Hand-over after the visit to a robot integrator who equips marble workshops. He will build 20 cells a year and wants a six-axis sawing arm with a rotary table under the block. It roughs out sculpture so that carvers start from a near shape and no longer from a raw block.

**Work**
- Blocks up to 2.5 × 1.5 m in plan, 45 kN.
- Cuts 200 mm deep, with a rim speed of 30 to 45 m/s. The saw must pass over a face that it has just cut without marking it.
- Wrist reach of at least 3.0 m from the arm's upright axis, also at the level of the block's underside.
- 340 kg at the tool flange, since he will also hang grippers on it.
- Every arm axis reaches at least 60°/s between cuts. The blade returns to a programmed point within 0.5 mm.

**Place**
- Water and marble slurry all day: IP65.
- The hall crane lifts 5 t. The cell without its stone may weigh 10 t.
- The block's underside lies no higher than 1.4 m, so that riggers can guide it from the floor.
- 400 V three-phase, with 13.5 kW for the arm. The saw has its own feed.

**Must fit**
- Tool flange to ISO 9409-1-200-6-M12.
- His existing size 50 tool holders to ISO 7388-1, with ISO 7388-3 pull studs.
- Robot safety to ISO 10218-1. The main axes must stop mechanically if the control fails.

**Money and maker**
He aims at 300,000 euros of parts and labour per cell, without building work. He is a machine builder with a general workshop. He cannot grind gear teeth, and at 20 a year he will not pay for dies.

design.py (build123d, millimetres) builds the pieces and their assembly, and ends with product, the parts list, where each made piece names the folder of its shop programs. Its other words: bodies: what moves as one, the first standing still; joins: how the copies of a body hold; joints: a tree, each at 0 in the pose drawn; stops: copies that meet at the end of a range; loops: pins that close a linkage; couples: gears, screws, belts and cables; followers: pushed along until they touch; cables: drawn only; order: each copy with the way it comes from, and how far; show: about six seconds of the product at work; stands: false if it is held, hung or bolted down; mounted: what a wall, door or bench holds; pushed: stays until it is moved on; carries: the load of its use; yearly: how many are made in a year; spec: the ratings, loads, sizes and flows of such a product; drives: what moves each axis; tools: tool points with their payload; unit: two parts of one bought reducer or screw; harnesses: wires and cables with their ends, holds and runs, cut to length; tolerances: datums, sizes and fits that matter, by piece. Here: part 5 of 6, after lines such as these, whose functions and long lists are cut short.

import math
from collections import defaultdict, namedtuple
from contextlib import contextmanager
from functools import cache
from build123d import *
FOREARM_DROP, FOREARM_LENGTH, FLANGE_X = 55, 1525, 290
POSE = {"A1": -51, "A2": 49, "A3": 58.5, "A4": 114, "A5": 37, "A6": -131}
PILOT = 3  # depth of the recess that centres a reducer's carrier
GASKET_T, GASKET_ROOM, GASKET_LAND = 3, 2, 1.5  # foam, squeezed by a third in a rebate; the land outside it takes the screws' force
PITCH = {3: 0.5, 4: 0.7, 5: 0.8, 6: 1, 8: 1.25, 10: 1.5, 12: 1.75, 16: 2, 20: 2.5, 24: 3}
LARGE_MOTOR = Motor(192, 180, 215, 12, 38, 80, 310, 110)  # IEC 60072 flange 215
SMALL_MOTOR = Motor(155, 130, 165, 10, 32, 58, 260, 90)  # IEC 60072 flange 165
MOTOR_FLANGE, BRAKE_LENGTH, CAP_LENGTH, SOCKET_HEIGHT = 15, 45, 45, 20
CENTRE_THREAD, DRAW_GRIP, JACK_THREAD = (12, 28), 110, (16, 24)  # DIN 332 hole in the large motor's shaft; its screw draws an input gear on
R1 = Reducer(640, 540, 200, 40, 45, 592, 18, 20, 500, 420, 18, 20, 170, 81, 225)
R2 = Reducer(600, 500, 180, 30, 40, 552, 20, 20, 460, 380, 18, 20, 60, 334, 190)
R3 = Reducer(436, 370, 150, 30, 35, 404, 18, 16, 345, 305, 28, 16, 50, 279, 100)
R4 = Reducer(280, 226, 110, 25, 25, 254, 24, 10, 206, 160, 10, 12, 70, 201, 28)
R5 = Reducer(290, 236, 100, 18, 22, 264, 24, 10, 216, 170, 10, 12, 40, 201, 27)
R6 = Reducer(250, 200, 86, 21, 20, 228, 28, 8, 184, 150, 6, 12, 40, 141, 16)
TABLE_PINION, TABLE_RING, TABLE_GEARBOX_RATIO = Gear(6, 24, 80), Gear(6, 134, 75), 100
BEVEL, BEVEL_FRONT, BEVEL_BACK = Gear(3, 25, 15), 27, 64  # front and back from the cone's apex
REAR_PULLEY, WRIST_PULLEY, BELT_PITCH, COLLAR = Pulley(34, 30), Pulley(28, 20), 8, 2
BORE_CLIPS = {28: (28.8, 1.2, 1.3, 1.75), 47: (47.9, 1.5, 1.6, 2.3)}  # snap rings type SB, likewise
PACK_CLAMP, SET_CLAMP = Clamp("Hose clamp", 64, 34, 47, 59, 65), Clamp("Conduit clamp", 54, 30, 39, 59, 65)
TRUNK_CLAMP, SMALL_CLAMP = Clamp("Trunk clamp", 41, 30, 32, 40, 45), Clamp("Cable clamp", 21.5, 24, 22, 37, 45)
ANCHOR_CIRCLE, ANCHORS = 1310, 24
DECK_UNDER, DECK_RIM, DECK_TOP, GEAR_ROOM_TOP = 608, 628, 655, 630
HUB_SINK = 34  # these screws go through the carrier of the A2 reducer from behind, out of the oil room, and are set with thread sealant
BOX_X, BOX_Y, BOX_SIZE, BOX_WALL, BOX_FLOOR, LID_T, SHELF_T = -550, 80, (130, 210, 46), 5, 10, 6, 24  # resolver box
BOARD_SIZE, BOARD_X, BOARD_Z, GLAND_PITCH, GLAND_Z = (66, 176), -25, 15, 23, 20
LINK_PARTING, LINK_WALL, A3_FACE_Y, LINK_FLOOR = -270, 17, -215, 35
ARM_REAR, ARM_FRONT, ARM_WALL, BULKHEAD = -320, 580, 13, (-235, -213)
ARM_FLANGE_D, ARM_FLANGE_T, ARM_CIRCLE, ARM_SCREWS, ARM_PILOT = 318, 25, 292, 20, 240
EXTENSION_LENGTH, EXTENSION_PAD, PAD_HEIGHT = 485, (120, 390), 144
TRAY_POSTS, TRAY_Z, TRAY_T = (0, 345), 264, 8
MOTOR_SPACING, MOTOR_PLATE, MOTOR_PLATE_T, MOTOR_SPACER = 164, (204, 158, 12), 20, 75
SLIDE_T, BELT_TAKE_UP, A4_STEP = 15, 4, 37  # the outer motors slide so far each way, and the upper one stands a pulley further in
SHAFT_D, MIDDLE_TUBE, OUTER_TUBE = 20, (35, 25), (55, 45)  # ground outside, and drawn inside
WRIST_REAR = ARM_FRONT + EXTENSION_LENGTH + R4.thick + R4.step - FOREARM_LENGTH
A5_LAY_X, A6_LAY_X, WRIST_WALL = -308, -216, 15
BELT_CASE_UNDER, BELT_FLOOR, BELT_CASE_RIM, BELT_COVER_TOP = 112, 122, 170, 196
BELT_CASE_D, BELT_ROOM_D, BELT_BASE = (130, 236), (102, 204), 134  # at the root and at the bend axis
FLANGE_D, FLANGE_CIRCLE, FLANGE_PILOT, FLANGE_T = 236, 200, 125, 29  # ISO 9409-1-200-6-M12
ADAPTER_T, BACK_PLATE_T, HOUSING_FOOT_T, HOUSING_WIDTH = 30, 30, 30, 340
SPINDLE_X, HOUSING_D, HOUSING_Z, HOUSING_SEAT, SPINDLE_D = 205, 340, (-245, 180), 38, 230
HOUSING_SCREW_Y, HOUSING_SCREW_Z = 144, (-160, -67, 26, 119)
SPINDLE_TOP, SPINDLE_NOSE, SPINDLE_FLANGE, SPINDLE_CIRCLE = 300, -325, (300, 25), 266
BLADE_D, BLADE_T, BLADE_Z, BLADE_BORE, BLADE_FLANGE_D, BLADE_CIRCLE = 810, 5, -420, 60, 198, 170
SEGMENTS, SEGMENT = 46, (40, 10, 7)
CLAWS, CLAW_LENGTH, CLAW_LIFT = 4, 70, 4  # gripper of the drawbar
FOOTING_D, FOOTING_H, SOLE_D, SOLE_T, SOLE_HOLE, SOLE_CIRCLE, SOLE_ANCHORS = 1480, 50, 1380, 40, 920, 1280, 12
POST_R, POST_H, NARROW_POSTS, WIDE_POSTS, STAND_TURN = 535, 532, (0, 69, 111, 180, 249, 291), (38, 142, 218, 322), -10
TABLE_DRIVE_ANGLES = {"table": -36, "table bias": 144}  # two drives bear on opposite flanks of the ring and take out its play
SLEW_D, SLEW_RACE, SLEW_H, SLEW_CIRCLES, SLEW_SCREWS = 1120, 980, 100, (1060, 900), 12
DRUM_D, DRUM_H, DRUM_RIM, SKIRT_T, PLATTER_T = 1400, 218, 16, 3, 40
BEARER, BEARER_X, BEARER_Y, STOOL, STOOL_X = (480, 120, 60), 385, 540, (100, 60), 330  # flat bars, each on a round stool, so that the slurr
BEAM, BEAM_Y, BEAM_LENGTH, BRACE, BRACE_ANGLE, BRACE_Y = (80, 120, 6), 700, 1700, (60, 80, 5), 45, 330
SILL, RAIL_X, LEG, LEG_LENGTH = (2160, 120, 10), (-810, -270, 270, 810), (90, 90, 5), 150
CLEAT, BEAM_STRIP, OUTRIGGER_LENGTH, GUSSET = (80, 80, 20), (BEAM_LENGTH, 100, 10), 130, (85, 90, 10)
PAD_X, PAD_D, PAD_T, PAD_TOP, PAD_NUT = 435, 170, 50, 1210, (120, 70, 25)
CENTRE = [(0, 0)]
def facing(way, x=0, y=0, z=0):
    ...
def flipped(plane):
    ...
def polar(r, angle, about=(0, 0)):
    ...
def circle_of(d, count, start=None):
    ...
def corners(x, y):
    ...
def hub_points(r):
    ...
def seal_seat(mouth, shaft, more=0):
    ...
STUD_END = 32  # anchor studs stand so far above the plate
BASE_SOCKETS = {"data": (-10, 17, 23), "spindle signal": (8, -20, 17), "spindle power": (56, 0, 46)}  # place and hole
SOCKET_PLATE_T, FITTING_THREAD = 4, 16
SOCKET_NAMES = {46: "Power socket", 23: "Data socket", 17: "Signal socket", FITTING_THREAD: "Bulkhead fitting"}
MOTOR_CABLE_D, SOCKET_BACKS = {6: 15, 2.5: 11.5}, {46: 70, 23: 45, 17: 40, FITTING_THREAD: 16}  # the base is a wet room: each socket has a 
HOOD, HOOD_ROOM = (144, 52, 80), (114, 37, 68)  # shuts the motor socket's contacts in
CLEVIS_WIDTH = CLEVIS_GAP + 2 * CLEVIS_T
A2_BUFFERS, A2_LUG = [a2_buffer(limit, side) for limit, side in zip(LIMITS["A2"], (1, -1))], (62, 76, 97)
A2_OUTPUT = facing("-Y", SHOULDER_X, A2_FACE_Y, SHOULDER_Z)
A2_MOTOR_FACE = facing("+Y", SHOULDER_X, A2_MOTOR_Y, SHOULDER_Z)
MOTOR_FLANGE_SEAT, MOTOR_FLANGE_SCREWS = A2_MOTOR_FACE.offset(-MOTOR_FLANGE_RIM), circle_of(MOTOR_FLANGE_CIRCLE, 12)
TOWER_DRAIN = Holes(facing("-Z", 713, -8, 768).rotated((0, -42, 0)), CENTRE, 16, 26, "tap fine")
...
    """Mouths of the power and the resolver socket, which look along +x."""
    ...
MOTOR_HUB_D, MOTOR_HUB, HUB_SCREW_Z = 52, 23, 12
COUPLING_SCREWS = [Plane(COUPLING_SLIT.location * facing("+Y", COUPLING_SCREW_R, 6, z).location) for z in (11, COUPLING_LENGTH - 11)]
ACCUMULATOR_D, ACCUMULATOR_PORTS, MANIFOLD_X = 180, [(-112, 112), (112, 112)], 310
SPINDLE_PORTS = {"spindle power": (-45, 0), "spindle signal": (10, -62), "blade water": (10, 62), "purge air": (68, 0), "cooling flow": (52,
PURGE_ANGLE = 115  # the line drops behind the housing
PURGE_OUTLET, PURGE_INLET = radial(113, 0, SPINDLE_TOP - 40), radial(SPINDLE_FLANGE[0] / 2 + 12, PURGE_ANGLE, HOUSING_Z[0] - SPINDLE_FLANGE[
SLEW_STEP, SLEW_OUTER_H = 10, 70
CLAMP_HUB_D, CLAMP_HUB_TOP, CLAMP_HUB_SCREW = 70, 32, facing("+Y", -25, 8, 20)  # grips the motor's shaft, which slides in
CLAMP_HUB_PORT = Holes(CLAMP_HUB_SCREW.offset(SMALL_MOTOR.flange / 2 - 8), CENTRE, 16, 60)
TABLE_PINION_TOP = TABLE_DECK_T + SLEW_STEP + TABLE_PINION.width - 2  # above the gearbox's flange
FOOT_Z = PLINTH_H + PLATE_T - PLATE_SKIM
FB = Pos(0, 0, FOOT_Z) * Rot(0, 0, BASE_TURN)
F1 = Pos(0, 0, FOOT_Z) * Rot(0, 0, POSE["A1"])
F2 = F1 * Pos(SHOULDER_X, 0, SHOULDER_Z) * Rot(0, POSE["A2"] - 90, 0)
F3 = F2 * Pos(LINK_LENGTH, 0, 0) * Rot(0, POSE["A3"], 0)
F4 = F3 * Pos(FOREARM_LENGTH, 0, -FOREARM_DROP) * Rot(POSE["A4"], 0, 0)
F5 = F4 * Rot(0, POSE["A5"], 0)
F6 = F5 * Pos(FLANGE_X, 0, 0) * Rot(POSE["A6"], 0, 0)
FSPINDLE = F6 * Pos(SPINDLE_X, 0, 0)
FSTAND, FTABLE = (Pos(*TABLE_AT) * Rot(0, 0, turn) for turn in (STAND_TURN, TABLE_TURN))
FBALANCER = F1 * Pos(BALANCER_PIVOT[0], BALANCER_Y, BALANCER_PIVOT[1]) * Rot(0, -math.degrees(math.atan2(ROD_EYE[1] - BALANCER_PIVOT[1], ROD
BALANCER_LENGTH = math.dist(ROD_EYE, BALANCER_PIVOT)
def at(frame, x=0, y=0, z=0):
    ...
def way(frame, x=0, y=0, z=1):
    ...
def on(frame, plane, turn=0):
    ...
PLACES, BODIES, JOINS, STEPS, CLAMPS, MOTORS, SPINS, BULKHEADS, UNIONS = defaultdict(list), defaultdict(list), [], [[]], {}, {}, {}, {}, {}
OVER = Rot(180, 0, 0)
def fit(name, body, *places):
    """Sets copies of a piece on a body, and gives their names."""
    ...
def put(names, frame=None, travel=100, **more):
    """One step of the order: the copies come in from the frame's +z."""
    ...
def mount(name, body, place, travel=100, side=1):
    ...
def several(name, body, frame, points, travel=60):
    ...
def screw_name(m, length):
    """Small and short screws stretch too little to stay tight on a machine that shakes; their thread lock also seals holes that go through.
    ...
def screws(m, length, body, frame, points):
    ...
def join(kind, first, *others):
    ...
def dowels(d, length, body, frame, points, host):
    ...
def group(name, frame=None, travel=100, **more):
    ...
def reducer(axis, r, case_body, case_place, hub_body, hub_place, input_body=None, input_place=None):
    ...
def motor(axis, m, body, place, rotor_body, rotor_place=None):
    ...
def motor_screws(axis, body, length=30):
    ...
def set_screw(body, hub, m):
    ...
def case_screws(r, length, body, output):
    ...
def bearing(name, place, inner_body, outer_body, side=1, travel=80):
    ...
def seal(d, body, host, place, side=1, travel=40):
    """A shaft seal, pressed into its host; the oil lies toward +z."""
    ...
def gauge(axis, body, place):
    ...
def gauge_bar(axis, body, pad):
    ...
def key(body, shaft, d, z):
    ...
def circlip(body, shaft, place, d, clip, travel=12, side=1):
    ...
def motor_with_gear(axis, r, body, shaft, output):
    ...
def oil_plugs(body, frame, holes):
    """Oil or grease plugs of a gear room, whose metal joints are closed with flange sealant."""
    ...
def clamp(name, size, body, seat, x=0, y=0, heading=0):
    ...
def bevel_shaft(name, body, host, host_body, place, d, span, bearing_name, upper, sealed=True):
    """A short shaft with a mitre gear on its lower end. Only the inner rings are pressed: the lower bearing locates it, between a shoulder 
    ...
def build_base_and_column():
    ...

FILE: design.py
def build_link_arm():
    output, hub = on(F1, A2_OUTPUT), on(F2, LINK_A2)
    shaft = on(F1, flipped(A2_MOTOR_FACE), 180)
    SPINS["A2 rotor"] = ("column", shaft)
    put(reducer("A2", R2, "column", output, "link arm", hub), output, 200)
    case_screws(R2, 70, "column", output)
    guard = output * Pos(0, 0, R2.case_screw - R2.step)
    with group("shoulder guard", output, 80):  # TIG stitches
        join("weld", mount("Shoulder guard ring", "column", guard), *several("Guard spacer", "column", guard * OVER, GUARD_SCREWS))
    screws(5, 30, "column", guard * Pos(0, 0, GUARD_T), GUARD_SCREWS)
    for holes in (TOWER_DRAIN, SUMP_DRAIN):
        oil_plugs("column", F1, holes)
    for face in A2_BUFFERS:
        mount("A2 crush buffer", "column", on(F1, face), 20)
    put(fit("Link arm", "link arm", F2), hub, 200)
    screws(R2.hub_screw, R2.length, "link arm", hub * OVER * Pos(0, 0, R2.length - HUB_SINK), hub_points(R2))
    flange = on(F1, A2_MOTOR_FACE)
    mount("A2 motor flange", "column", flange, 200)
    screws(8, 25, "column", flange, MOTOR_FLANGE_SCREWS)
    oil_plugs("column", flange, A2_PLUGS)
    motor_with_gear("A2", R2, "column", shaft, output)
    for face in A3_BUFFERS:
        mount("Stop buffer", "link arm", on(F2, face), 20)
    gauge("A2", "link arm", on(F2, A2_GAUGE))
    gauge("A3", "link arm", on(F2, A3_GAUGE))
    with group("balancer", FBALANCER, 120):
        put(fit("Balancer cylinder", "balancer", FBALANCER) + fit("Balancer rod", "balancer rod", FBALANCER * Pos(BALANCER_LENGTH, 0, 0)))
        several("Accumulator", "balancer", on(FBALANCER, facing("+X", MANIFOLD_X)), ACCUMULATOR_PORTS, 30)
    for name, body, place, grip in (("Fork pin", "column", on(F1, FORK_FACE), FORK_WIDTH), ("Lever pin", "link arm", on(F2, CLEVIS_FACE), CLEVIS_WIDTH)):
        mount(name, body, place, grip + 10)
        cap = place * OVER * Pos(0, 0, grip)
        mount("Pin cap", body, cap, 15)
        screws(10, 20, body, cap * Pos(0, 0, 6), CENTRE)


def build_forearm():
    output, hub = on(F3, A3_OUTPUT), on(F2, LINK_A3)
    shaft = on(F3, flipped(A3_MOTOR_FACE), 180)
    SPINS["A3 rotor"] = ("forearm", shaft)
    with group("arm housing", output * OVER, 150):
        put(fit("Arm housing", "forearm", F3))
        dowels(10, 24, "forearm", on(F3, ARM_BACK.offset(-12)), MOTOR_PLATE_PINS, "Arm housing-1")
        seal(R3.bore, "forearm", "Arm housing-1", on(F3, seal_seat(A3_SEAL_FACE, R3.bore).plane), travel=130)
        for holes in CORE_PLUGS + A3_PLUGS:
            oil_plugs("forearm", F3, holes)
        put(reducer("A3", R3, "forearm", output, "link arm", hub), output, 150)
        case_screws(R3, 60, "forearm", output)
    screws(16, 60, "link arm", hub * Pos(0, 0, LINK_FLOOR), hub_points(R3))
    motor_with_gear("A3", R3, "forearm", shaft, output)


LINE = on(F4, facing("+X", -FOREARM_LENGTH))  # the long shafts, with z measured from the elbow


def needle_bearings(axis, tube):
    """The deep ones shorten the span of the shaft inside the tube, so that it whirls only at one and a half times its top speed."""
    s, body = STACKS[axis], f"{axis} tube"
    for seat, items, (_, low, high) in zip(needle_seats(axis), (s.rear, s.front), seat_grooves(axis)):
        depth = seat.depth
        for item, length in zip(items, stack_lengths(axis, items)):
            mount(f"Needle bearing {s.bearing}" if item == "bearing" else f"{axis} bearing spacer", body, on(LINE, seat.plane.offset(-depth)), depth + 5)
            depth -= length
        join("snap", put(fit(f"Bore ring {s.bore}", body, LINE * Pos(0, 0, (low + high - BORE_CLIPS[s.bore][1]) / 2)), on(LINE, seat.plane), 20), tube)
        join("press", tube, mount(s.seal, body, on(LINE, seat.plane.offset(-s.seal_width)), 20))

def build_wrist():
    cross, line_end = on(F5, facing("+Y"), 180), on(F4, facing("+X", WRIST_REAR))
    SPINS.update({"A4 tube": ("forearm", LINE * Pos(0, 0, 400)), "A5 tube": ("wrist", line_end * OVER), "A6 shaft": ("wrist", line_end * OVER), "A5 cross shaft": ("swing", cross)})
    with group("wrist", line_end, 1500):
        put(fit("Wrist body", "wrist", F4))
        gauge("A5", "wrist", on(F4, A5_GAUGE))
        for holes in WRIST_PLUGS:
            oil_plugs("wrist", F4, holes)
        for face in A5_BUFFER_FACES:
            mount("Wrist buffer", "wrist", on(F4, face), 15)
        with group("long shafts", line_end * OVER, 280):
            sleeve = mount("Input sleeve", "wrist", line_end)
            seal(MIDDLE_TUBE[0], "wrist", sleeve, line_end * Pos(0, 0, SLEEVE_LENGTH - SEAL_DEPTH))
            rings = bearing("6007", line_end * Pos(0, 0, SLEEVE_LENGTH - 14), "A5 tube", "wrist")
            tube = mount("A5 drive tube", "A5 tube", LINE, 120, -1)
            needle_bearings("A5", tube)
            mount("Mitre gear 35", "A5 tube", on(F4, facing("-X", A5_LAY_X)), 50, -1)
            circlip("A5 tube", tube, LINE, MIDDLE_TUBE[0], A5_TUBE_CLIPS[2])
            join("press", tube, rings[0])
            shaft = mount("A6 drive shaft", "A6 shaft", LINE, 1600)
            key("A6 shaft", LINE, SHAFT_D, A6_GEAR_END - KEY_IN)
            gear = on(F4, facing("-X", A6_LAY_X))
            mount("Mitre gear 20, pinned", "A6 shaft", gear, 140, -1)
            dowels(5, 50, "A6 shaft", on(gear, facing("+Y", 0, -25, GEAR_PIN_Z)), CENTRE, shaft)
            mount("Gear spacer", "A6 shaft", LINE * Pos(0, 0, A6_GEAR_END))
        join("press", sleeve, rings[1], "Wrist body-1")
        nose = on(F4, NOSE_FACE)
        bearing("6004", nose * Pos(0, 0, -NOSE_BEARING[2]), "A6 shaft", "wrist")
        mount("Retaining washer", "A6 shaft", nose)
        mount("Button screw, thread lock", "A6 shaft", nose * Pos(0, 0, 2))
        mount("Nose cap", "wrist", nose)
        screws(4, 12, "wrist", nose * Pos(0, 0, NOSE_CAP_T - 4.5), NOSE_SCREWS)
        carrier = on(F4, facing("+Y", LAY_X, BEVEL_BACK))
        lays = [on(F4, facing("+Y", x)) for x in (A5_LAY_X, A6_LAY_X)]
        with group("bevel carrier", carrier, 180):
            mount("Bevel carrier", "wrist", carrier)
            for axis, place, span in zip(("A5", "A6"), lays, (A5_LAY_SPAN, A6_LAY_SPAN)):
                bevel_shaft(f"{axis} lay shaft", f"{axis} lay shaft", "Bevel carrier-1", "wrist", place, SHAFT_D, span, "6204", LAY_SHOULDER[1])
        screws(8, 20, "wrist", on(F4, facing("+Y", y=BELT_BASE - 7)), CARRIER_SCREWS)
        a5_case, a6_case, forward = on(F5, A5_OUTPUT), on(F5, A6_OUTPUT), on(F5, facing("+X"))
        with group("swing housing", on(F4, facing("+X")), 320):
            put(fit("Swing housing", "swing", F5))
            for holes in SWING_PLUGS + SWING_PORTS:
                oil_plugs("swing", F5, holes)
            with group("A6 input", forward, 220):
                bevel_shaft("A6 input shaft", "A6 input", mount("Bearing holder", "swing", forward), "swing", forward, SHAFT_D, A6_INPUT_SPAN, "6204", HOLDER_X[1] - 14, sealed=False)
            screws(6, 16, "swing", forward * Pos(0, 0, HOLDER_X[1]), HOLDER_SCREWS)
            flange = on(F6, facing("+X"))
            put(reducer("A6", R6, "swing", a6_case, "flange", flange * Pos(0, 0, -FLANGE_T) * Rot(0, 0, 30), "A6 input", a6_case), a6_case, 80)
            case_screws(R6, 35, "swing", a6_case)
            put(reducer("A5", R5, "swing", a5_case, "wrist", on(F4, A5_OUTPUT), "A5 cross shaft", a5_case * Rot(0, 0, 180)), a5_case, 100)
            case_screws(R5, 40, "swing", a5_case)
        dowels(16, 40, "wrist", on(F4, CHEEK_JOINT.offset(-20)), CHEEK_PINS, "Wrist body-1")
        with group("trunnion", cross, 170):
            trunnion = join("press", mount("Trunnion", "swing", cross), bearing("61824", cross * Pos(0, 0, BELT_BASE - 18), "swing", "wrist")[0])
            tube = bevel_shaft("A6 cross tube", "A6 cross tube", trunnion, "swing", cross, MIDDLE_TUBE[0], A6_CROSS_SPAN, "6007", LAY_SHOULDER[1])
            join("press", tube, mount("Needle bearing HK2020", "A6 cross tube", cross * Pos(0, 0, CROSS_NEEDLE_Z), 30))
            seal(SHAFT_D, "A6 cross tube", tube, cross * Pos(0, 0, A6_LAY_SPAN[1]) * OVER, -1)
        screws(6, 25, "swing", cross * Pos(0, 0, BELT_BASE - 13), TRUNNION_SCREWS)
        mount("Cross tube pulley", "A6 cross tube", cross * Pos(0, 0, BELT_BASE))
        circlip("A6 cross tube", tube, cross, MIDDLE_TUBE[0], end_clips(MIDDLE_TUBE[0], A6_CROSS_SPAN)[1])
        mount("Wrist pulley", "A6 lay shaft", lays[1] * Pos(0, 0, BELT_BASE))
        circlip("A6 lay shaft", "A6 lay shaft-1", lays[1], SHAFT_D, end_clips(SHAFT_D, A6_LAY_SPAN)[1])
        put(fit("A6 belt", "wrist", lays[1] * Pos(0, 0, BELT_BASE + COLLAR + 1.5)), in_place="wound")  # slid on over the pulley without flanges
        with group("A5 cross shaft", cross, 320):
            shaft = mount("A5 cross shaft", "A5 cross shaft", cross)
            key("A5 cross shaft", cross, SHAFT_D, A5_CROSS[1] - KEY_IN)
            join("press", shaft, "A5 reducer input gear-1")
            join("press", shaft, mount("Cross shaft pulley", "A5 cross shaft", cross * Pos(0, 0, UPPER_BELT_BASE)))  # the shaft is drawn out by it
            circlip("A5 cross shaft", shaft, cross, SHAFT_D, *A5_CROSS_CLIPS)
        join("press", "A5 reducer carrier-1", mount("Sealing cap", "wrist", on(F4, A5_OUTPUT), 20))
        put(fit("Wrist cheek", "wrist", F4), a5_case, 60)
        screws(12, 45, "wrist", on(F4, CHEEK_FACE.offset(-CHEEK_SINK)), hub_points(R5))
        screws(16, 50, "wrist", on(F4, CHEEK_FACE.offset(-CHEEK_SINK)), CHEEK_SCREWS)
        mount("Long wrist pulley", "A5 lay shaft", lays[0] * Pos(0, 0, BELT_BASE))
        circlip("A5 lay shaft", "A5 lay shaft-1", lays[0], SHAFT_D, end_clips(SHAFT_D, A5_LAY_SPAN)[1])
        put(fit("A5 belt", "wrist", lays[0] * Pos(0, 0, UPPER_BELT_BASE + COLLAR + 1.5)), in_place="wound")  # slid on over the pulley without flanges
        for plane, rise, length in zip(TENSIONERS, (0, TENSIONER_RISE), (35, 60)):
            seat = on(F4, plane, math.copysign(90, plane.origin.Z))
            if rise:
                mount("Tensioner spacer", "wrist", seat)
            put(fit("Tensioner hub", "wrist", seat * Pos(0, 0, rise)) + fit("Tensioner roller", "wrist", seat * Pos(0, 0, rise)), seat)
            screws(8, length, "wrist", seat * Pos(0, 0, rise + 24), CENTRE)
        cover = on(F4, facing("+Y", y=BELT_CASE_RIM))
        mount("Belt cover gasket", "wrist", cover)
        mount("Belt cover", "wrist", cover)
        screws(6, 25, "wrist", cover * Pos(0, 0, BELT_COVER_H - BELT_COVER_SINK), BELT_COVER_SCREWS)


def build_arm_extension():
    front, line_end = on(F3, ARM_FACE), on(F4, facing("+X", WRIST_REAR))
    a4_case = on(F3, facing("+X", FOREARM_LENGTH + WRIST_REAR, 0, -FOREARM_DROP))
    with group("arm extension", front, 1000):
        mount("Arm extension", "forearm", front)
        for holes in A4_PLUGS:
            oil_plugs("forearm", front, holes)
        put(reducer("A4", R4, "forearm", a4_case, "wrist", line_end, "A4 tube", line_end), line_end, 100)
        case_screws(R4, 40, "forearm", a4_case)
        seal(MIDDLE_TUBE[0], "A4 tube", "A4 reducer input gear-1", on(line_end, seal_seat(Plane.XY.offset(-5), MIDDLE_TUBE[0]).plane))
        build_wrist()
        screws(12, 130, "wrist", line_end * OVER * Pos(0, 0, R4.length), hub_points(R4))
        with group("A4 tube", LINE * OVER, 1450):
            needle_bearings("A4", mount("A4 drive tube", "A4 tube", LINE))
        cover = front * Pos(0, 0, A4_COVER_Z)
        with group("A4 oil cover", front * OVER, 1300):
            seal(OUTER_TUBE[0], "forearm", mount("A4 oil cover", "forearm", cover), cover * Pos(0, 0, A4_SEAL_Z))
            mount("O-ring", "forearm", cover * Pos(0, 0, sum(O_RING_GROOVE[1:]) / 2), 15)
        screws(6, 20, "forearm", on(cover, A4_COVER_CUTS[0].plane), A4_COVER_SCREWS)
        gauge_bar("A4", "wrist", on(F4, A4_GAUGE_PAD))
    for x, y in circle_of(ARM_CIRCLE, ARM_SCREWS):
        put(fit(screw_name(12, 45), "forearm", front * Pos(x, y, ARM_FLANGE_T)), path=[way(front, 0, 0, 50), way(front, x, y, 0)])


def build_wrist_drives():
    back = on(F3, ARM_BACK)
    rings = bearing("6011", LINE * Pos(0, 0, BULKHEAD[0]), "A4 tube", "forearm", -1, 160)
    join("press", rings[1], "Arm housing-1")
    join("press", rings[0], "A4 drive tube-1")
    mount("A4 tube pulley", "A4 tube", LINE * Pos(0, 0, A4_PULLEY_X) * OVER, 140)
    circlip("A4 tube", "A4 drive tube-1", LINE, OUTER_TUBE[0], *A4_TUBE_CLIPS, 140)
    circlip("A5 tube", "A5 drive tube-1", LINE, MIDDLE_TUBE[0], A5_TUBE_CLIPS[0], 140, -1)
    mount("A5 tube pulley", "A5 tube", LINE * Pos(0, 0, A5_PULLEY_X - COLLAR) * OVER, 140)
    circlip("A5 tube", "A5 drive tube-1", LINE, MIDDLE_TUBE[0], A5_TUBE_CLIPS[1], 140)
    key("A6 shaft", LINE, SHAFT_D, A6_SHAFT[0] + KEY_IN)
    hubs = LINE * Pos(0, 0, COUPLING_X) * OVER
    with group("coupling", hubs, 140):
        coupling = mount("Shaft coupling", "A6 shaft", hubs)
        for screw in COUPLING_SCREWS:
            screws(5, 16, "A6 shaft", on(hubs, screw), CENTRE)
    mount("Motor plate", "forearm", back, 120)
    face = back * Pos(0, 0, MOTOR_PLATE_T)
    screws(8, 35, "forearm", face, MOTOR_PLATE_SCREWS)
    for axis, side, x in (("A4", 1, A4_PULLEY_X), ("A5", -1, A5_PULLEY_X)):
        slide = on(F3, SLIDE_SEATS[axis])
        place = back * Pos(0, 0, SLIDE_T + ARM_REAR - SLIDE_SEATS[axis].origin.X) * OVER * Pos(0, side * MOTOR_SPACING)
        SPINS[f"{axis} rotor"] = ("forearm", place if axis == "A4" else place * OVER)
        mount("Motor slide", "forearm", slide)
        several("Washer M8", "forearm", on(slide, SLIDE_TOP), SLIDE_SCREWS)
        screws(8, 30, "forearm", on(slide, SLIDE_TOP.offset(1.6)), SLIDE_SCREWS)
        with group(f"{axis} motor", face, 130):
            put(motor(axis, SMALL_MOTOR, "forearm", place, f"{axis} rotor"))
            mount("Motor pulley", f"{axis} rotor", place * Pos(0, 0, 5))
            set_screw(f"{axis} rotor", place * Pos(0, 0, 5 + HUB_SCREW_Z), SMALL_MOTOR)
        motor_screws(axis, "forearm")
        # The belt hangs on the tube's pulley before the plate goes on, and is led on to the motor's through its window, with the slide drawn in
        put(fit("Motor belt", "forearm", on(F3, facing("+X", x - REAR_PULLEY_LENGTH + 1.5, 0, -FOREARM_DROP), 90 * side)), in_place="wound")
        screws(8, 30, "forearm", on(slide, JACK_HOLE.plane.offset(JACK_SEAT + 30 - SLIDE_LIP[1])), CENTRE)
    for window in BELT_WINDOWS:
        mount("Belt window cover", "forearm", on(F3, window), 20)
        screws(6, 16, "forearm", on(F3, window.offset(WINDOW_COVER[2])), WINDOW_SCREWS)
    mount("Motor spacer", "forearm", face)
    put(motor("A6", SMALL_MOTOR, "forearm", face * Pos(0, 0, MOTOR_SPACER) * OVER, "A6 shaft", LINE * Pos(0, 0, ARM_REAR - MOTOR_PLATE_T - MOTOR_SPACER)), face)
    motor_screws("A6", "forearm", 110)
    join("clamp", coupling, "A6 drive shaft-1", MOTORS["A6"][3])
    oil_plugs("forearm", face, COUPLING_PORT)


def build_spindle_head():
    flange = on(F6, facing("+X"))
    mount("Tool flange", "flange", flange)
    screws(12, 35, "flange", flange * Pos(0, 0, -14), circle_of(R6.hub_circle, R6.hub_count, 0))
    dowels(12, 60, "flange", flange * Pos(0, 0, -14), FLANGE_PIN, "Tool flange-1")
    gauge_bar("A6", "swing", on(F5, A6_GAUGE_PAD))
    mount("Adapter", "flange", flange)
    with group("back plate", flange):
        mount("Back plate", "flange", flange * Pos(0, 0, ADAPTER_T))
        put(fit("Hose bracket", "flange", F6), flange * OVER, 40)
        screws(10, 30, "flange", on(F6, HOSE_BRACKET_CUTS[0].plane), HOSE_BRACKET_CUTS[0].points)
        with group("fitting bracket", flange, 60):
            mount("Fitting bracket", "flange", F6)
            for line, point in FITTINGS.items():
                place = on(F6, FITTING_SEAT) * Pos(*point)
                UNIONS[line] = (mount(SOCKET_NAMES[FITTING_THREAD], "flange", place, 32, -1), place)
                mount(SOCKET_NAMES[FITTING_THREAD] + " nut", "flange", place * Pos(0, 0, FITTING_BRACKET.t), 26)
        screws(8, 12, "flange", on(F6, FITTING_BRACKET_CUTS[0].plane), FITTING_BRACKET_SCREWS)
    screws(12, 60, "flange", flange * Pos(0, 0, HOUSING_BACK - 16), FLANGE_HOLES)
    put(fit("Spindle housing", "flange", F6), flange)
    for side in (1, -1):
        places = [flange * Pos(side * HOUSING_SCREW_Y, z, FOOT_FACE) for z in HOUSING_SCREW_Z]
        put(fit(screw_name(12, 60), "flange", *places), path=[way(flange, 0, 0, 63), way(flange, side * 80, 0, 0)])
    down = FSPINDLE * OVER
    SPINS["spindle"] = ("flange", FSPINDLE)
    spread = [FSPINDLE * Pos(0, 0, ARBOR_TOP) * Rot(0, 0, 360 * k / CLAWS) for k in range(CLAWS)]
    claws = fit("Gripper claw", "spindle", *spread)
    put(fit("Spindle motor", "flange", FSPINDLE) + fit("Spindle rotor", "spindle", FSPINDLE) + claws, down, 600)
    under = down * Pos(0, 0, SPINDLE_FLANGE[1] - HOUSING_Z[0])
    screws(12, 45, "flange", under, circle_of(SPINDLE_CIRCLE, 8))
    several("Nozzle", "flange", under, circle_of(NOZZLE_CIRCLE, 8, 0), 20)
    with group("saw", down, 145, aside={claw: way(place, CLAW_LIFT, 0, 0) for claw, place in zip(claws, spread)}):
        mount("Arbor", "spindle", FSPINDLE)
        mount("Pull stud", "spindle", spread[0], 40)
        blade = FSPINDLE * Pos(0, 0, BLADE_Z - BLADE_T)
        put(fit("Saw blade", "spindle", blade) + fit("Diamond segment", "spindle", *[blade * Rot(0, 0, 360 * k / SEGMENTS) for k in range(SEGMENTS)]), down, 40)
        several("Blade screw, thread lock", "spindle", blade * OVER, BLADE_SCREWS, 25)


FHANGER = F3 * Pos(HOOK_TIP[0], -HOOK_T / 2, HOOK_TIP[1])
FREEL = on(FHANGER, REEL_PLANE)


def build_hose_brackets():
    cuff = on(F6, CUFF_SEAT)
    mount("Cuff plate", "flange", cuff, 40)
    screws(8, 16, "flange", cuff * Pos(0, 0, CUFF_PLATE_T), CUFF_SCREWS)
    for name, place in CUFF_CLAMPS.items():
        clamp(name, PACK_CLAMP, "flange", cuff * Pos(0, 0, CUFF_PLATE_T), *place)
    deck = on(F1, DECK)
    mount("Column hose bracket", "column", deck, 30)
    screws(10, 25, "column", deck * Pos(0, 0, PACK_BRACKET_T), PACK_BRACKET_HOLES)
    clamp("start", PACK_CLAMP, "column", deck * Pos(0, 0, PACK_BRACKET_T), *PACK_START)
    clamp("deck", SET_CLAMP, "column", deck * Pos(0, 0, PACK_BRACKET_T), *SET_START)
    clamp("motor", SMALL_CLAMP, "column", deck, *MOTOR_CLAMP)
    clamp("elbow", SET_CLAMP, "link arm", on(F2, facing("-Y", y=SET_BOSS_Y)), *UPPER_SET_CLAMP)
    clamp("lower", PACK_CLAMP, "link arm", on(F2, facing("-Y", y=PACK_BOSS_Y)), *LOWER_PACK_CLAMP)
    clamp("upper", PACK_CLAMP, "link arm", on(F2, facing("-Y", y=PACK_BOSS_Y)), *UPPER_PACK_CLAMP)
    pad = F3 * Pos(0, 0, PAD_HEIGHT - FOREARM_DROP)
    wing = F3 * WING_AT
    mount("Forearm hose bracket", "forearm", wing)
    screws(10, 20, "forearm", pad * Pos(ARM_FRONT, 0, WING.t), WING_SCREWS)
    clamp("front", PACK_CLAMP, "forearm", on(wing, WING_SEAT), *WING_CLAMP)
    several("Channel spacer", "forearm", pad * Pos(ARM_FRONT, 0), CHANNEL_FEET)
    with group("stay", pad):
        join("weld", put(fit("Stay channel", "forearm", on(F3, facing("+X", 0, CHANNEL_BACK, CHANNEL_Z), 90))),
             mount("Stay", "forearm", F3 * Pos(HOOK_TIP[0], (HOOK_T + STAY[1]) / 2, HOOK_TIP[1]) * Rot(0, -STAY_LEAN, 0)))  # MAG fillet
    several(screw_name(10, 40), "forearm", pad * Pos(ARM_FRONT, 0, CHANNEL_LIFT + CHANNEL[2]), CHANNEL_FEET, 120)
    clamp("arm", SET_CLAMP, "forearm", F3 * Pos(0, 0, ARM_CLAMP_Z), *ARM_CLAMP)
    clamp("rear", SET_CLAMP, "forearm", on(F3, facing("+Y", y=REAR_CLAMP_Y)), *REAR_CLAMP)
    tray = F3 * Pos(0, 0, TRAY_Z)
    with group("tray", tray):
        join("weld", mount("Tray", "forearm", tray), put(fit("Reel arm", "forearm", on(F3, facing("-Y", y=HOOK_T / 2))), tray))  # MAG fillet
        clamp("tray", PACK_CLAMP, "forearm", tray * OVER, TRAY_CLAMP[0], -TRAY_CLAMP[1], -TRAY_CLAMP[2])
    screws(10, 20, "forearm", tray * Pos(0, 0, TRAY_T), TRAY_SCREWS)
    SPINS["reel drum"] = ("forearm", FREEL)
    put(fit("Reel", "forearm", FHANGER) + fit("Reel drum", "reel drum", FREEL), on(F3, facing("-Y")))
    screws(10, 60, "forearm", on(FHANGER, facing("-Y", y=-5)), CENTRE)
    mount("Nut M10", "forearm", on(FHANGER, facing("+Y", y=HOOK_T + STAY[1])), 30)

def build_table():
    mount("Table footing", "base", FSTAND)
    deck = FSTAND * Pos(0, 0, TABLE_DECK_Z)
    with group("table stand", FSTAND, 150):
        sole = mount("Sole plate", "base", FSTAND * Pos(0, 0, FOOTING_H))
        posts = [copy for name, angles in (("Narrow post", NARROW_POSTS), ("Wide post", WIDE_POSTS))
                 for copy in fit(name, "base", *[FSTAND * Rot(0, 0, a) * Pos(POST_R, 0, FOOTING_H + SOLE_T) for a in angles])]
        put(posts, FSTAND)
        for plate in (sole, mount("Table deck", "base", deck)):
            join("weld", plate, *posts)  # MAG fillets
        for name, angle in TABLE_DRIVE_ANGLES.items():
            drive = deck * Pos(*TABLE_DRIVES[name])
            mesh, foot = drive * Rot(0, 0, angle), drive * Pos(0, 0, -GEARBOX_LENGTH) * Rot(0, 0, 180)
            SPINS.update({f"{name} pinion": ("base", drive), f"{name} rotor": ("base", foot)})
            with group(f"{name} drive", drive * OVER, 200):
                gearbox = fit("Table gearbox", "base", drive) + fit("Table gearbox output", f"{name} pinion", mesh) + fit("Table gearbox input", f"{name} rotor", foot)
                put(gearbox)
                join("press", mount("Table pinion", f"{name} pinion", mesh * Pos(0, 0, TABLE_PINION_TOP) * OVER, 120, -1), gearbox[1])
            screws(12, 45, "base", drive * OVER * Pos(0, 0, 20), circle_of(GEARBOX_CIRCLE, 8))
            put(motor(name, SMALL_MOTOR, "base", foot, f"{name} rotor"), foot * OVER)
            motor_screws(name, "base")
            mount(screw_name(8, 20), f"{name} rotor", on(foot, CLAMP_HUB_SCREW), 100)
            join("clamp", gearbox[2], MOTORS[name][3])
            oil_plugs("base", foot, CLAMP_HUB_PORT)
    several("Washer M20", "base", FSTAND * Pos(0, 0, FOOTING_H + SOLE_T), circle_of(SOLE_CIRCLE, SOLE_ANCHORS))
    several("Nut M20", "base", FSTAND * Pos(0, 0, FOOTING_H + SOLE_T + 3), circle_of(SOLE_CIRCLE, SOLE_ANCHORS))
    several("Earth stud", "base", FSTAND * Pos(0, 0, FOOTING_H + SOLE_T), TABLE_EARTH.points, 20)
    put(fit("Slewing outer ring", "base", FSTAND * Pos(0, 0, SLEW_Z)) + fit("Slewing inner ring", "table", FTABLE * Pos(0, 0, SLEW_Z)), FSTAND, 150)
    screws(16, 90, "base", FSTAND * Pos(0, 0, SLEW_Z + SLEW_OUTER_H), circle_of(SLEW_CIRCLES[0], SLEW_SCREWS))
    platter = FTABLE * Pos(0, 0, PLATTER_TOP - PLATTER_T)
    mount("Platter", "table", platter)
    screws(16, 60, "table", platter * Pos(0, 0, PLATTER_T), circle_of(SLEW_CIRCLES[1], SLEW_SCREWS))
    gauge("table", "table", on(platter, TABLE_GAUGE))

    def lengthwise(x, y, z):
        return on(FTABLE, facing("-Y", x, y, z))

    def crosswise(x, y, z):
        return on(FTABLE, facing("+X", x, y, z))

    middle, top = BEAM_Z + BEAM[1] / 2, BEAM_Z + BEAM[1]
    several("Stool", "table", FTABLE * Pos(0, 0, PLATTER_TOP), BEARER_BOLTS)
    with group("table frame", FTABLE, 200):  # MAG fillets
        beams = fit("Beam", "table", *[crosswise(0, y, middle) for y in (-BEAM_Y, BEAM_Y)])
        rails = fit("Cross beam", "table", *[lengthwise(x, 0, middle) for x in RAIL_X])
        put(beams[:1])
        put(rails, FTABLE, 200)
        put(beams[1:], FTABLE, 200)
        for beam, side in zip(beams, (-1, 1)):
            join("weld", beam, *rails, *several("Pad block", "table", FTABLE * Pos(0, side * BEAM_Y, top), [(PAD_X, 0), (-PAD_X, 0)]))
            join("weld", beam, *several("Cleat", "table", FTABLE * Pos(0, side * BEAM_Y, top), [(x, 0) for x in RAIL_X]),
                 mount("Beam strip", "table", FTABLE * Pos(0, side * (BEAM_Y + 10), BEAM_Z - BEAM_STRIP[2]), side=-1))
            under = FTABLE * Pos(0, side * BEARER_Y, BEAM_Z - SILL[2])
            sill = mount("Sill", "table", under, side=-1)
            feet = (fit("Frame leg", "table", *[under * Pos(s * (SILL[0] / 2 - 60), 0) for s in (1, -1)])
                    + fit("Bearer", "table", *[under * Rot(0, 0, turn) * Pos(BEARER_X, 0, -BEARER[2]) for turn in (0, 180)]))
            put(feet, FTABLE * OVER)
            join("weld", sill, *rails, *feet)
            for rail, turn in ((rails[-1], 0), (rails[0], 180)):
                root = under * Rot(0, 0, turn) * Pos(RAIL_X[-1] + BEAM[0] / 2, 0, SILL[2])
                outrigger = put(fit("Outrigger", "table", on(root, facing("+X", z=LEG[1] / 2))), FTABLE)
                join("weld", sill, join("weld", outrigger, rail), put(fit("Gusset", "table", on(root, facing("-Y", OUTRIGGER_LENGTH, GUSSET[2] / 2))), FTABLE))
        for k in range(len(RAIL_X) - 1):
            for side in (1, -1):
                place = FTABLE * Pos((RAIL_X[k] + RAIL_X[k + 1]) / 2, side * BRACE_Y, top - 2 * BEAM[2] - BRACE[1] / 2) * facing("+X").location * Rot(0, 0, 90 + 90 * side * (-1) ** k) * Rot(0, BRACE_ANGLE, 0)
                join("weld", put(fit("Brace", "table", place), FTABLE, 200), *rails[k:k + 2])
    below = on(FTABLE, facing("-Z", z=PLATTER_TOP - PLATTER_T))  # the heads lie inside the skirt, out of the slurry
    for point in BEARER_BOLTS:
        several("Washer M20", "table", below, [point])
        screws(20, 140, "table", below * Pos(0, 0, 3), [point])
    for half in (0, 180):
        skirt = FTABLE * Pos(0, 0, PLATTER_TOP - DRUM_RIM - DRUM_H) * Rot(0, 0, half)
        put(fit("Table skirt", "table", skirt), on(skirt, facing("+Y")), 200)
        for holes in SKIRT_CUTS:
            screws(8, 16, "table", on(skirt, holes.plane), CENTRE)
    for k, (x, y) in enumerate(corners(PAD_X, BEAM_Y)):
        pad = FTABLE * Pos(x, y, PAD_TOP - PAD_T)
        with group(f"pad {k + 1}", pad, 120):
            stem = mount("Pad stem", "table", pad * Pos(0, 0, 6))
            mount("Nut M24", "table", FTABLE * Pos(x, y, top + PAD_NUT[2]), 100, -1)
        join("rests", mount("Stone pad", "table", pad), stem)  # a wear cap, centred by its recess


STONE_PADS = [f"Stone pad-{k + 1}" for k in range(4)]


def close_up():
    lid = F1 * Pos(BOX_X, BOX_Y, DECK_TOP + BOX_SIZE[2])
    mount("Resolver box gasket", "column", lid * Pos(0, 0, -GASKET_ROOM), 40)
    mount("Resolver box lid", "column", lid, 40)
    screws(4, 16, "column", lid * Pos(0, 0, LID_T), LID_SCREWS)
    join("rests", put(fit("Marble block", "table", FTABLE), path=[way(FTABLE, 0, 0, 5), way(FTABLE, 1800, 0, 0)]), *STONE_PADS)


for build in (build_base_and_column, build_link_arm, build_forearm, build_arm_extension, build_wrist_drives, build_spindle_head, build_hose_brackets, build_table, close_up):
    build()


def copies(name, piece):
    return [place * piece for place in PLACES[name]]


# ================================================================ wiring
# The cabinet (400 V three-phase, 13.5 kVA for the arm, 30 kVA for the spindle) is left out; its leads end at the base's sockets and the table's motors.
# Rails: servo phases, 400 V, 28 A (A1 to A3, 1.7 N m/A) and 11 A (A4 to A6 and table, 2 N m/A) at stall torque, which leaves the
#   back-EMF under 400 V at top speed, and which each cable and plug bears; without end they carry 17 A at most (A3 with the
#   spindle head at full reach; 12 A at rated power) and 7.5 A; one drive for each motor, and one coded connector for the arm's six;
#   brakes, 24 V, 1.5 A each, from the drives' brake outputs, on two cores of each motor cable;
#   logic, 24 V, 0.2 A, through the data cable to the resolver board, which makes 9 V, 5 V and 3.3 V, excites (4 V) and reads the
#   six resolvers, reads the motors' thermistors and answers over RS-485; the cables' screens end in the box's glands;
#   spindle, 400 V, 50 A, from its own inverter, with encoder, thermistor and tool clamp switch on the spindle signal cable;
#   the cabinet's valve puts air on the tool release hose only while the spindle stands.
# Stop buttons, gate switch and water flow switch act on two channels in the cabinet: they take torque off all drives
#   and drop the brake rail, and the spring-applied brakes close. The cabinet also holds the fuses and the residual current
#   breaker. Each motor is earthed through its cable, and base and table stand each through a stud of their own.
RESOLVER_ORDER = ("A6", "A5", "A4", "A3", "data", "A2", "A1")  # J1 to J7 of the board
POWER_CORES = (("U", "black"), ("V", "brown"), ("W", "grey"), ("PE", "green-yellow"), ("BRAKE+", "red"), ("BRAKE-", "blue"))
SIGNAL_COLOURS = ("white", "brown", "green", "yellow", "grey", "pink", "blue", "red")
DATA_NETS = ("+24V_IN", "GND", "BUS_A", "BUS_B", "+24V_IN", "GND")
HOSES = {"blade water": (16, 12), "purge air": (8, 6), "cooling flow": (10, 7), "cooling return": (10, 7), "tool release": (8, 6)}
SET_COVER, PACK_COVER = "conduit 40", "conduit 48"
FOREARM_WAY = [(620, -135, 150), (720, -180, 30), (840, -205, -25)]
BIGHT_WAY = [(1335, -310, 90), (1630, -440, 30), (1930, -530, 80), (2095, -485, 335), (1970, -325, 555), (1710, -140, 600)]


def resolver_nets(axis):
    return "EXC+", "EXC-", f"{axis}_SIN", "VMID", f"{axis}_COS", "VMID", f"{axis}_TEMP", "GND"


def breakout(frame, point, along):
    return {"at": at(frame, *point), "along": way(frame, *along)}


def clamps(*names):
    return {name: CLAMPS[name] for name in names}


def base_end(name):
    """The ends go into the socket plate from behind, while it is drawn out of the base with its clamps."""
    copy, place = BULKHEADS[name]
    back = -SOCKET_BACKS[BASE_SOCKETS[name][2] if name in BASE_SOCKETS else FITTING_THREAD]
    end = {"on": copy, "by": "fitting" if name in HOSES else "mould", "at": at(place, z=back), "out": way(place, z=-1), "after": "Motor socket-1", "fitted_in_place": True}
    if name in POSE:  # crimped contacts in a module of the motor socket
        end.update(by="ferrule", pins={str(k + 1): at(place, 8 * (k // 3) - 4, 9 * (k % 3) - 9, back) for k in range(6)}, amps=40, mm2=6)
    if name == "spindle power":  # crimped contacts, potted in the socket's back
        end.update(amps=70, mm2=16)
    return end


def hood_entry(axis):
    place = BULKHEADS[axis][1]
    return {f"{axis} entry": {"by": "Terminal hood-1", "at": at(place, z=-SOCKET_PLATE_T - (HOOD[2] + HOOD_ROOM[2]) / 2), "along": way(place)}}


def spindle_end(name):
    plug = {"spindle power": "M40 6", "spindle signal": "M17 8"}.get(name, "fitting")
    return {"on": "Spindle motor-1", "by": plug, "at": at(FSPINDLE, *SPINDLE_PORTS[name], SPINDLE_TOP + SOCKET_HEIGHT), "out": way(FSPINDLE)}


def motor_ends(axis):
    m, place, _, _, *hosts = MOTORS[axis]
    return {f"{axis} {role}": {"on": host, "by": plug, "at": at(place, *mouth), "out": way(place, 1, 0, 0), "keyed": "coded insert"}
            for role, plug, host, mouth in zip(("motor", "resolver"), ("M40 6" if m is LARGE_MOTOR else "M23 6", "M17 8"), hosts, motor_sockets(m))}


def board_end(name):
    return {f"{name} board": {"board": "Resolver board-1", "ref": f"J{RESOLVER_ORDER.index(name) + 1}", "fitted_in_place": True, "keyed": "each lies behind its own gland"}}


def gland(name):
    k = RESOLVER_ORDER.index(name)
    return {f"{name} gland": {"by": f"Cable gland-{k + 1}", "at": at(F1, BOX_X + BOX_SIZE[0] / 2 + 8, BOX_Y + GLANDS[k], DECK_TOP + GLAND_Z), "along": way(F1, 1, 0, 0)}}


def cable(kind, start, end, nets, colours, amps, **more):
    return {"kind": kind, "from": start, "to": end, "cores": [[net, str(k + 1), str(k + 1), colour, a] for k, (net, colour, a) in enumerate(zip(nets, colours, amps))], **more}


def motor_cable(axis):
    size, amps = (6, 17) if MOTORS[axis][0] is LARGE_MOTOR else (2.5, 7.5)
    return cable(f"6x{size} screened robot cable", f"{axis} base", f"{axis} motor", [net if net == "PE" else f"{axis}_{net}" for net, _ in POWER_CORES],
                 [colour + " 1 mm2" * net.startswith("BRAKE") for net, colour in POWER_CORES], [amps] * 3 + [0, 1.5, 1.5], d=MOTOR_CABLE_D[size])


def signal_cable(start, end, nets):
    return cable(f"{len(nets)}x0.14 screened twisted-pair robot cable", start, end, nets, SIGNAL_COLOURS, [0.1] * len(nets), d=6.4)


def hose(name, start, end):
    return {"kind": "black PU hose {}x{}".format(*HOSES[name]), "d": HOSES[name][0], "from": start, "to": end}


def merged(*groups):
    return {name: item for group_ in groups for name, item in group_.items()}


def motor_set():
    axes = list(POSE)
    sockets = [*axes, "data"]
    return {
        "name": "Motor set", "after": "Reel-1",
        "ends": merged({f"{name} base": base_end(name) for name in sockets}, *map(motor_ends, axes), *map(board_end, RESOLVER_ORDER)),
        "holds": merged(clamps("motors in base", "motors on column", "motor", "deck", "elbow", "arm", "rear"), *map(gland, RESOLVER_ORDER), *map(hood_entry, axes), {
            "to arm": breakout(F1, (-355, -130, 732), (-0.2, -1, 0)), "to column": breakout(F1, (-350, 250, 700), (0, 1, 0)),
            "to A3": breakout(F3, (-20, 215, 170), (-1, 0, 0))}),
        "runs": [*[[f"{axis} base", 57, f"{axis} entry", length, "motors in base"] for axis, length in zip(axes, (172, 172, 173, 185, 190, 195))], ["data base", 225, "motors in base"],
                 ["motors in base", 1600, at(FB, -90, -30, 80), at(FB, 40, 120, 80), at(FB, 180, 30, 110), at(FB, 110, -70, 210), at(F1, 10, 24, 400), at(F1, 10, 24, 570), "motors on column"],
                 {"via": ["motors on column", 215, "to arm"], "cover": "ties"}, ["motors on column", 330, "to column"], ["motors on column", 300, "data gland", 63, "data board"],
                 *[[f"{axis} board", 63, f"{axis} gland", length, "to column" if axis in ("A1", "A2") else "to arm"] for axis, length in zip(axes, (180, 195, 280, 255, 235, 215))],
                 ["to column", 470, at(F1, -320, 420, 790), "A1 motor"], ["to column", 540, at(F1, -330, 440, 830), "A1 resolver"],
                 ["to column", 400, at(F1, -220, 350, 680), "motor"],
                 ["motor", 545, at(F1, 160, 345, 850), "A2 motor"], ["motor", 560, at(F1, 160, 365, 850), "A2 resolver"],
                 {"via": ["to arm", 335, "deck", 1860, at(F1, 90, -400, 720), at(F1, 270, -380, 850), at(F2, -60, -310, 20), at(F2, 700, -310, 55), "elbow",
                          1300, at(F2, 1260, -430, -100), at(F3, 280, -565, 40), at(F3, 410, -355, 150), "arm", 455, at(F3, 200, 130, 160), "to A3", 275, "rear"], "cover": SET_COVER},
                 ["to A3", 480, at(F3, -270, 320, 100), "A3 motor"], ["to A3", 490, at(F3, -260, 350, 100), "A3 resolver"],
                 *[["rear", length + more, at(MOTORS[axis][1], 250, 0, -110), f"{axis} {role}"]
                   for axis, length in (("A4", 380), ("A5", 580), ("A6", 490)) for role, more in (("motor", 0), ("resolver", 45))]],
        "cables": [*map(motor_cable, axes), *[signal_cable(f"{axis} board", f"{axis} resolver", resolver_nets(axis)) for axis in axes], signal_cable("data base", "data board", DATA_NETS)]}


def coil(copy, face, y, size, d):
    """The two ties of a service coil that stands on a bracket's face, and its way from the first tie to the second."""
    ties = {f"tie {k}": {"tie": copy, **breakout(on(F6, face), (0, y + side * TIE_PITCH / 2, size / 2 + 0.2), (1, 0, 0))} for k, side in ((1, 1), (2, -1))}
    points = [at(on(F6, face), x, y, z) for x, z in (polar(d / 2, angle, (0, (size + d) / 2)) for angle in range(-30, 270, 60))]
    return ties, ["tie 1", round(math.pi * d), *points, "tie 2"]


def union_end(name, side):
    copy, place = UNIONS[name]
    return {"on": copy, "by": "fitting", "at": at(place, z=28 if side > 0 else -SOCKET_BACKS[FITTING_THREAD]), "out": way(place, z=side)}


def dress_pack():
    """It takes A1's turn in a coil in the base, and the wrist's moves in a bight from the front clamp to the tool, which the reel's rope carries."""
    ties, turn = coil("Hose bracket-1", SIGNAL_TIES, SIGNAL_TIE_Y, 7, 105)
    return {
        "name": "Dress pack", "after": "Reel-1",
        "ends": merged({f"{name} base": base_end(name) for name in SPINDLE_PORTS}, {name: union_end(name, 1) if name in UNIONS else spindle_end(name) for name in SPINDLE_PORTS}),
        "holds": merged(clamps("pack in base", "pack on column", "start", "lower", "upper", "tray", "front", "tool", "cuff"), ties),
        "runs": [*[[f"{name} base", length, "pack in base"] for name, length in zip(SPINDLE_PORTS, (176, 225, 245, 255, 240, 250, 260))],
                 ["pack in base", 2250, *[at(FB, *polar(r, angle), z) for r, angle, z in ((230, 110, 70), (300, 60, 60), (310, 5, 60), (295, -50, 80), (230, -100, 130), (130, -145, 220))],
                  at(F1, 18, -22, 400), at(F1, 18, -22, 570), "pack on column"],
                 {"via": ["pack on column", 720, at(F1, -240, -280, 790), at(F1, -405, -310, 770), at(F1, -420, -420, 725), "start"], "cover": "sleeve"},
                 {"via": ["start", 1100, at(F1, -40, -510, 715), at(F1, 185, -500, 830), at(F1, 295, -460, 1050), "lower", 862, at(F2, 600, -448, 200), "upper",
                          1075, at(F2, 1028, -490, -80), at(F3, 200, -480, -60), at(F3, 380, -310, 150), "tray", 720, *[at(F3, *point) for point in FOREARM_WAY], "front",
                          2260, *[at(F3, *point) for point in BIGHT_WAY], "tool", 216, "cuff"], "cover": PACK_COVER},
                 ["cuff", 355, at(F6, 40, 10, 540), at(F6, 20, -30, 430), *turn, 450, *turn[2:4], at(F6, 90, -70, 490), "spindle signal"],
                 *[["cuff", length, name] for name, length in zip(("spindle power", "blade water", *FITTINGS), (340, 440, 268, 252, 248, 248))]],
        "cables": [cable("4x16 screened robot cable", "spindle power base", "spindle power", ("SP_U", "SP_V", "SP_W", "PE"), [colour for _, colour in POWER_CORES], (50, 50, 50, 0), d=23),
                   cable("8x0.25 screened twisted-pair robot cable", "spindle signal base", "spindle signal", ("SP_24V", "SP_0V", "ENC_A", "ENC_B", "ENC_Z", "PTC+", "PTC-", "CLAMPED"), SIGNAL_COLOURS, [0.1] * 8),
                   *[hose(name, f"{name} base", name) for name in HOSES]]}


def jumper(name, d, lengths):
    """From the fitting bracket to the spindle, with a coil that is untied when the spindle is drawn down for service."""
    (x, z), y = FITTING_BRACKET.path[2], FITTINGS[name][1]
    ties, turn = coil("Fitting bracket-1", JUMPER_TIES, -y, HOSES[name][0], d)
    return {"name": f"{name.capitalize()} jumper", "ends": {"union": union_end(name, -1), "spindle": spindle_end(name)}, "holds": ties,
            "runs": [["union", lengths[0], at(F6, x - 55, y, z - 70), at(F6, x + 10, y, z - 70), *turn, lengths[1], *turn[2:4], "spindle"]], "cables": [hose(name, "union", "spindle")]}


def purge_line():
    ends = {name: {"on": "Spindle motor-1", "by": "fitting", "at": at(on(FSPINDLE, port)), "out": way(on(FSPINDLE, port))} for name, port in (("top", PURGE_OUTLET), ("nose", PURGE_INLET))}
    return {"name": "Purge line", "ends": ends, "runs": [["top", 705, *[at(FSPINDLE, *polar(r, angle), z) for r, angle, z in ((185, 15, 235), (180, 50, 130), (180, 85, -20), (190, PURGE_ANGLE, -190))], "nose"]],
            "cables": [{"kind": "blue PU hose 6x4", "d": 6, "from": "top", "to": "nose"}]}


def table_leads(name, reach, aside, length):
    place, nets = MOTORS[name][1], [f"{name}_{net}{sign}" for net in ("EXC", "SIN", "COS", "TEMP") for sign in "+-"]
    return {
        "name": f"{name.capitalize()} leads",
        "ends": merged(motor_ends(name), {f"{name} {role}": {"by": "open", "at": at(place, reach, aside + y, -375), "out": way(place, -1, 0, 0)} for role, y in (("base", 0), ("feedback", 25))}),
        "runs": [[f"{name} motor", length, at(place, reach - 300, aside / 2, -275), f"{name} base"], [f"{name} resolver", length + 10, at(place, reach - 300, aside / 2 + 20, -275), f"{name} feedback"]],
        "cables": [motor_cable(name), signal_cable(f"{name} feedback", f"{name} resolver", nets)]}


def reel_rope():
    """It ends in a sling round the pack, and takes the bight's weight off the front clamp."""
    outlet = FREEL * Pos(ROPE_X, -ROPE_OUTLET)
    sling = on(F3, Plane(SLING_AT, x_dir=Vector(SLING_ALONG).cross(Vector(0, 0, -1)), z_dir=SLING_ALONG))
    down = tuple((Vector(at(sling, 0, SLING_R)) - outlet.position).normalized())
    turn = [["forearm", at(sling, *polar(SLING_R, angle), angle / 60), way(sling, *polar(1, angle + 90), 0)] for angle in range(135, 451, 45)]
    return {"d": ROPE_D, "finish": "steel", "through": [["forearm", at(outlet), down], ["forearm", at(sling, 0, SLING_R + 4, -10), down], *turn]}


SLING_AT, SLING_ALONG, SLING_R = (1246, -272, 94), (72, -24, -13), 34
JUMPERS = [("cooling flow", 150, (190, 320)), ("tool release", 105, (180, 250)), ("purge air", 160, (180, 355)), ("cooling return", 135, (190, 305))]  # coil diameter, lengths before and after it
HARNESSES = [motor_set(), dress_pack(), *[jumper(*line) for line in JUMPERS], purge_line(), table_leads("table", 1250, 0, 1150), table_leads("table bias", 950, 330, 935)]


# ================================================================ bill of materials
ARM_PAINT, WRIST_PAINT, COLUMN_PAINT, FRAME_PAINT, STAND_PAINT = "#96a9b3 paint", "#c9c3b8 paint", "#8f908e paint", "#5a5054 paint", "#a4a8a8 paint"
IRON, STEEL, ALLOY_STEEL, ALUMINIUM, STAINLESS, SHAFTING = "ductile iron", "mild steel S235", "alloy steel 42CrMo4", "aluminium 6061-T6", "stainless steel 304", "hardened shaft steel"


def made(material, finish, *names):
    return {name: {"folder": name.lower().replace(" ", "_"), "material": material, "finish": finish} for name in names}


def bought(what, kg=None, finish="steel", material="steel", **more):
    return {"bought": what, "finish": finish, "material": material, **({"grams": round(kg * 1000, 1)} if kg else {}), **more}


def threads(d, plane, points, length, male=False, pitch=None):
    return [{"male": male, "d": d, "pitch": pitch or PITCH[d], "from": at(plane.location, *p), "to": at(plane.location, *p, -length)} for p in points]


def motor_pieces(size, what, kg):
    centre = threads(CENTRE_THREAD[0], Plane.XY.offset(LARGE_MOTOR.shaft_length), CENTRE, CENTRE_THREAD[1]) if size == "Large" else []
    return {f"{size} motor rotor": bought(what, kg * 0.25, threads=centre),
            **{f"{size} motor {part}": bought(what, kg * share, "#55565a paint") for part, share in (("stator", 0.55), ("brake", 0.14), ("resolver", 0.06))}}


def reducer_pieces(axis, r):
    what = f"cycloidal reducer, ratio {r.ratio}, {r.flange} across, with angular-contact main bearings and FKM lip seal"
    input_kg = {R1: 16, R2: 3.4, R3: 4.5, R4: 2.5}.get(r, 0.9)
    rest = r.kg - input_kg
    return {f"{axis} reducer case": bought(what, rest * 0.34, "#77736c paint", threads=threads(5, Plane.XY.offset(-r.step), GUARD_SCREWS, 12) if r is R2 else []),
            f"{axis} reducer carrier": bought(what, rest * 0.6, threads=[] if r in (R2, R4) else threads(r.hub_screw, Plane.XY, hub_points(r), 2.5 * r.hub_screw)),
            f"{axis} reducer input gear": bought(what, input_kg, threads=threads(8, facing("-Z", z=-r.length - 5 - PILOT), circle_of(CENTRE_GEAR_CIRCLE, 6), 20) if r is R1 else []),
            f"{axis} main bearing": bought(what, rest * 0.03), f"{axis} lip seal": bought(what, None, "black rubber", "rubber FKM")}


SPINDLE = "motor spindle 26 kW 400 V, 280 N m to 900 rpm, liquid cooled, ISO 50 nose with sprung drawbar, gripper and air release, encoder, thermistor and water ring"
BLADE = f"flush-cut diamond saw blade for marble {BLADE_D} x {BLADE_T}, bore {BLADE_BORE} H7, 8 countersunk holes on {BLADE_CIRCLE}, levelled, tensioned for 900 rpm and balanced"
BALANCER = "hydropneumatic counterbalance cylinder, bore 80, rod 50, stroke 650, for 250 bar, 85 bar drawn in and 145 bar drawn out, with bushed eyes, filling valve and gauge"
SLEWING_RING = "four-point ball slewing ring bearing 1120, inner gear module 6, 134 teeth"
TABLE_GEARBOX = f"planetary gearbox, ratio {TABLE_GEARBOX_RATIO}, 2000 N m, with clamping hub"
GROUND_GEAR = "spur gear, module {}, {} teeth, {} wide, 16MnCr5 case hardened to 60 HRC, flanks ground to ISO 1328 grade 5"  # they run at 15 m/s, and the shop grinds no teeth
PIECES = {
    **made(IRON, COLUMN_PAINT, "Base", "Column"),
    **made(IRON, ARM_PAINT, "Link arm", "Arm housing"),
    **made(IRON, WRIST_PAINT, "Arm extension", "Wrist body", "Wrist cheek", "Swing housing"),
    **made("aluminium A356", WRIST_PAINT, "Spindle housing"),
    **made(ALUMINIUM, WRIST_PAINT, "Belt cover", "Back plate", "Adapter"),
    **made(ALUMINIUM, "aluminium", "Motor plate", "Motor slide", "Motor spacer", "A4 oil cover", "Resolver box", "Resolver box lid", "A4 bearing spacer", "A5 bearing spacer"),
    **made("case-hardening steel 16MnCr5", "steel", "Table pinion"),
    **made(ALLOY_STEEL, "steel", "Fork pin", "Lever pin", "A5 lay shaft", "A6 lay shaft", "A6 cross tube", "A6 input shaft"),
    **made(ALLOY_STEEL, "nickel", "Tool flange", "Arbor"),
    **made("steel C45", "steel", "Bevel carrier", "Input sleeve", "Trunnion", "Bearing holder", "Gear spacer"),
    **made(STAINLESS, "stainless steel", "Cable tube", "Gauge bar", "Gauge post"),
    **made("steel C45", "zinc steel", "Pin cap", "Nose cap"),
    **made(SHAFTING, "steel", "A4 drive tube", "A5 drive tube", "A6 drive shaft", "A5 cross shaft"),
    **made(STEEL, "#a39a82 paint", "Shroud", "Shroud ring", "Shroud hatch"),
    **made(STEEL, "#a08c72 paint", "Table skirt"),
    **made(STEEL, ARM_PAINT, "Belt window cover"),
    **made("structural steel S355", COLUMN_PAINT, "Trailing stop"),
    **made(STEEL, COLUMN_PAINT, "Plinth plate", "Socket plate", "Clamp shelf", "Column hose bracket", "Platter", "A2 motor flange", "Shoulder guard ring"),
    **made(STEEL, WRIST_PAINT, "Hose bracket", "Forearm hose bracket", "Tray", "Reel arm", "Stay", "Stay channel", "Fitting bracket", "Cuff plate"),
    **made(STEEL, STAND_PAINT, "Sole plate", "Narrow post", "Wide post", "Table deck"),
    **made(STEEL, FRAME_PAINT, "Sill", "Bearer", "Frame leg", "Beam", "Cross beam", "Brace", "Stool", "Pad block", "Cleat", "Beam strip", "Outrigger", "Gusset"),
    **made("acetal (POM)", "white plastic", "Stone pad"),
    **made("foam", "black rubber", "Resolver box gasket", "Belt cover gasket"),  # closed-cell NBR
    **made("FR4", "green", "Resolver board"),
    **made(STEEL, "steel", "Bearing keeper 6204", "Bearing keeper 6007"),  # in oil
    **motor_pieces("Large", "AC servomotor 8 kW 400 V, 48 N m on 28 A, peak 150 N m, 3700 rpm, with 24 V brake 150 N m, shaft seal, thermistor and resolver", 42),
    **motor_pieces("Small", "AC servomotor 4 kW 400 V, 22 N m on 11 A, peak 65 N m, 3100 rpm, with 24 V brake 32 N m, thermistor and resolver", 22),
    **{name: piece for k, r in enumerate((R1, R2, R3, R4, R5, R6)) for name, piece in reducer_pieces(f"A{k + 1}", r).items()},
    "Plinth": bought("precast concrete plinth C30/37 with cast-in M20 anchor studs", 4000, "#9d978c paint", "concrete",  # with the footing, cast to order by a builder
                     threads=threads(20, Plane.XY.offset(FOOT_Z + STUD_END), circle_of(ANCHOR_CIRCLE, ANCHORS), 60, True)),
    "Table footing": bought("concrete footing with cast-in M20 anchor studs", 200, "#9d9b95 paint", "concrete",
                            threads=threads(20, Plane.XY.offset(FOOTING_H + SOLE_T + STUD_END), circle_of(SOLE_CIRCLE, SOLE_ANCHORS), 60, True)),
    "Marble block": bought("marble block, partly carved", 4600, "#e4e4de paint", "stone", prop=True),
    "Spindle motor": bought(SPINDLE, 75, "#a9a8a2 paint", threads=threads(10, facing("-Z", z=HOUSING_Z[0] - SPINDLE_FLANGE[1]), circle_of(NOZZLE_CIRCLE, 8, 0), 12, pitch=1)),
    "Spindle rotor": bought(SPINDLE, 35),
    "Gripper claw": bought(SPINDLE),
    "Pull stud": bought("hardened pull stud ISO 7388-3, size 50, M24", threads=threads(24, Plane.XY.offset(-5), CENTRE, 35, True)),
    "Nozzle": bought("water jet nozzle M10x1, bore 5", 0.025, "stainless steel", "stainless steel", threads=threads(10, Plane.XY, CENTRE, 8, True, 1)),
    "Saw blade": bought(BLADE, 18.7, "#b5aeac paint"),
    "Diamond segment": bought(BLADE, 0.022, "#8a7f7c paint"),
    "Balancer cylinder": bought(BALANCER, 45, WRIST_PAINT, threads=threads(24, facing("+X", MANIFOLD_X), ACCUMULATOR_PORTS, 25, pitch=1.5)),
    "Balancer rod": bought(BALANCER, 15, "chrome"),
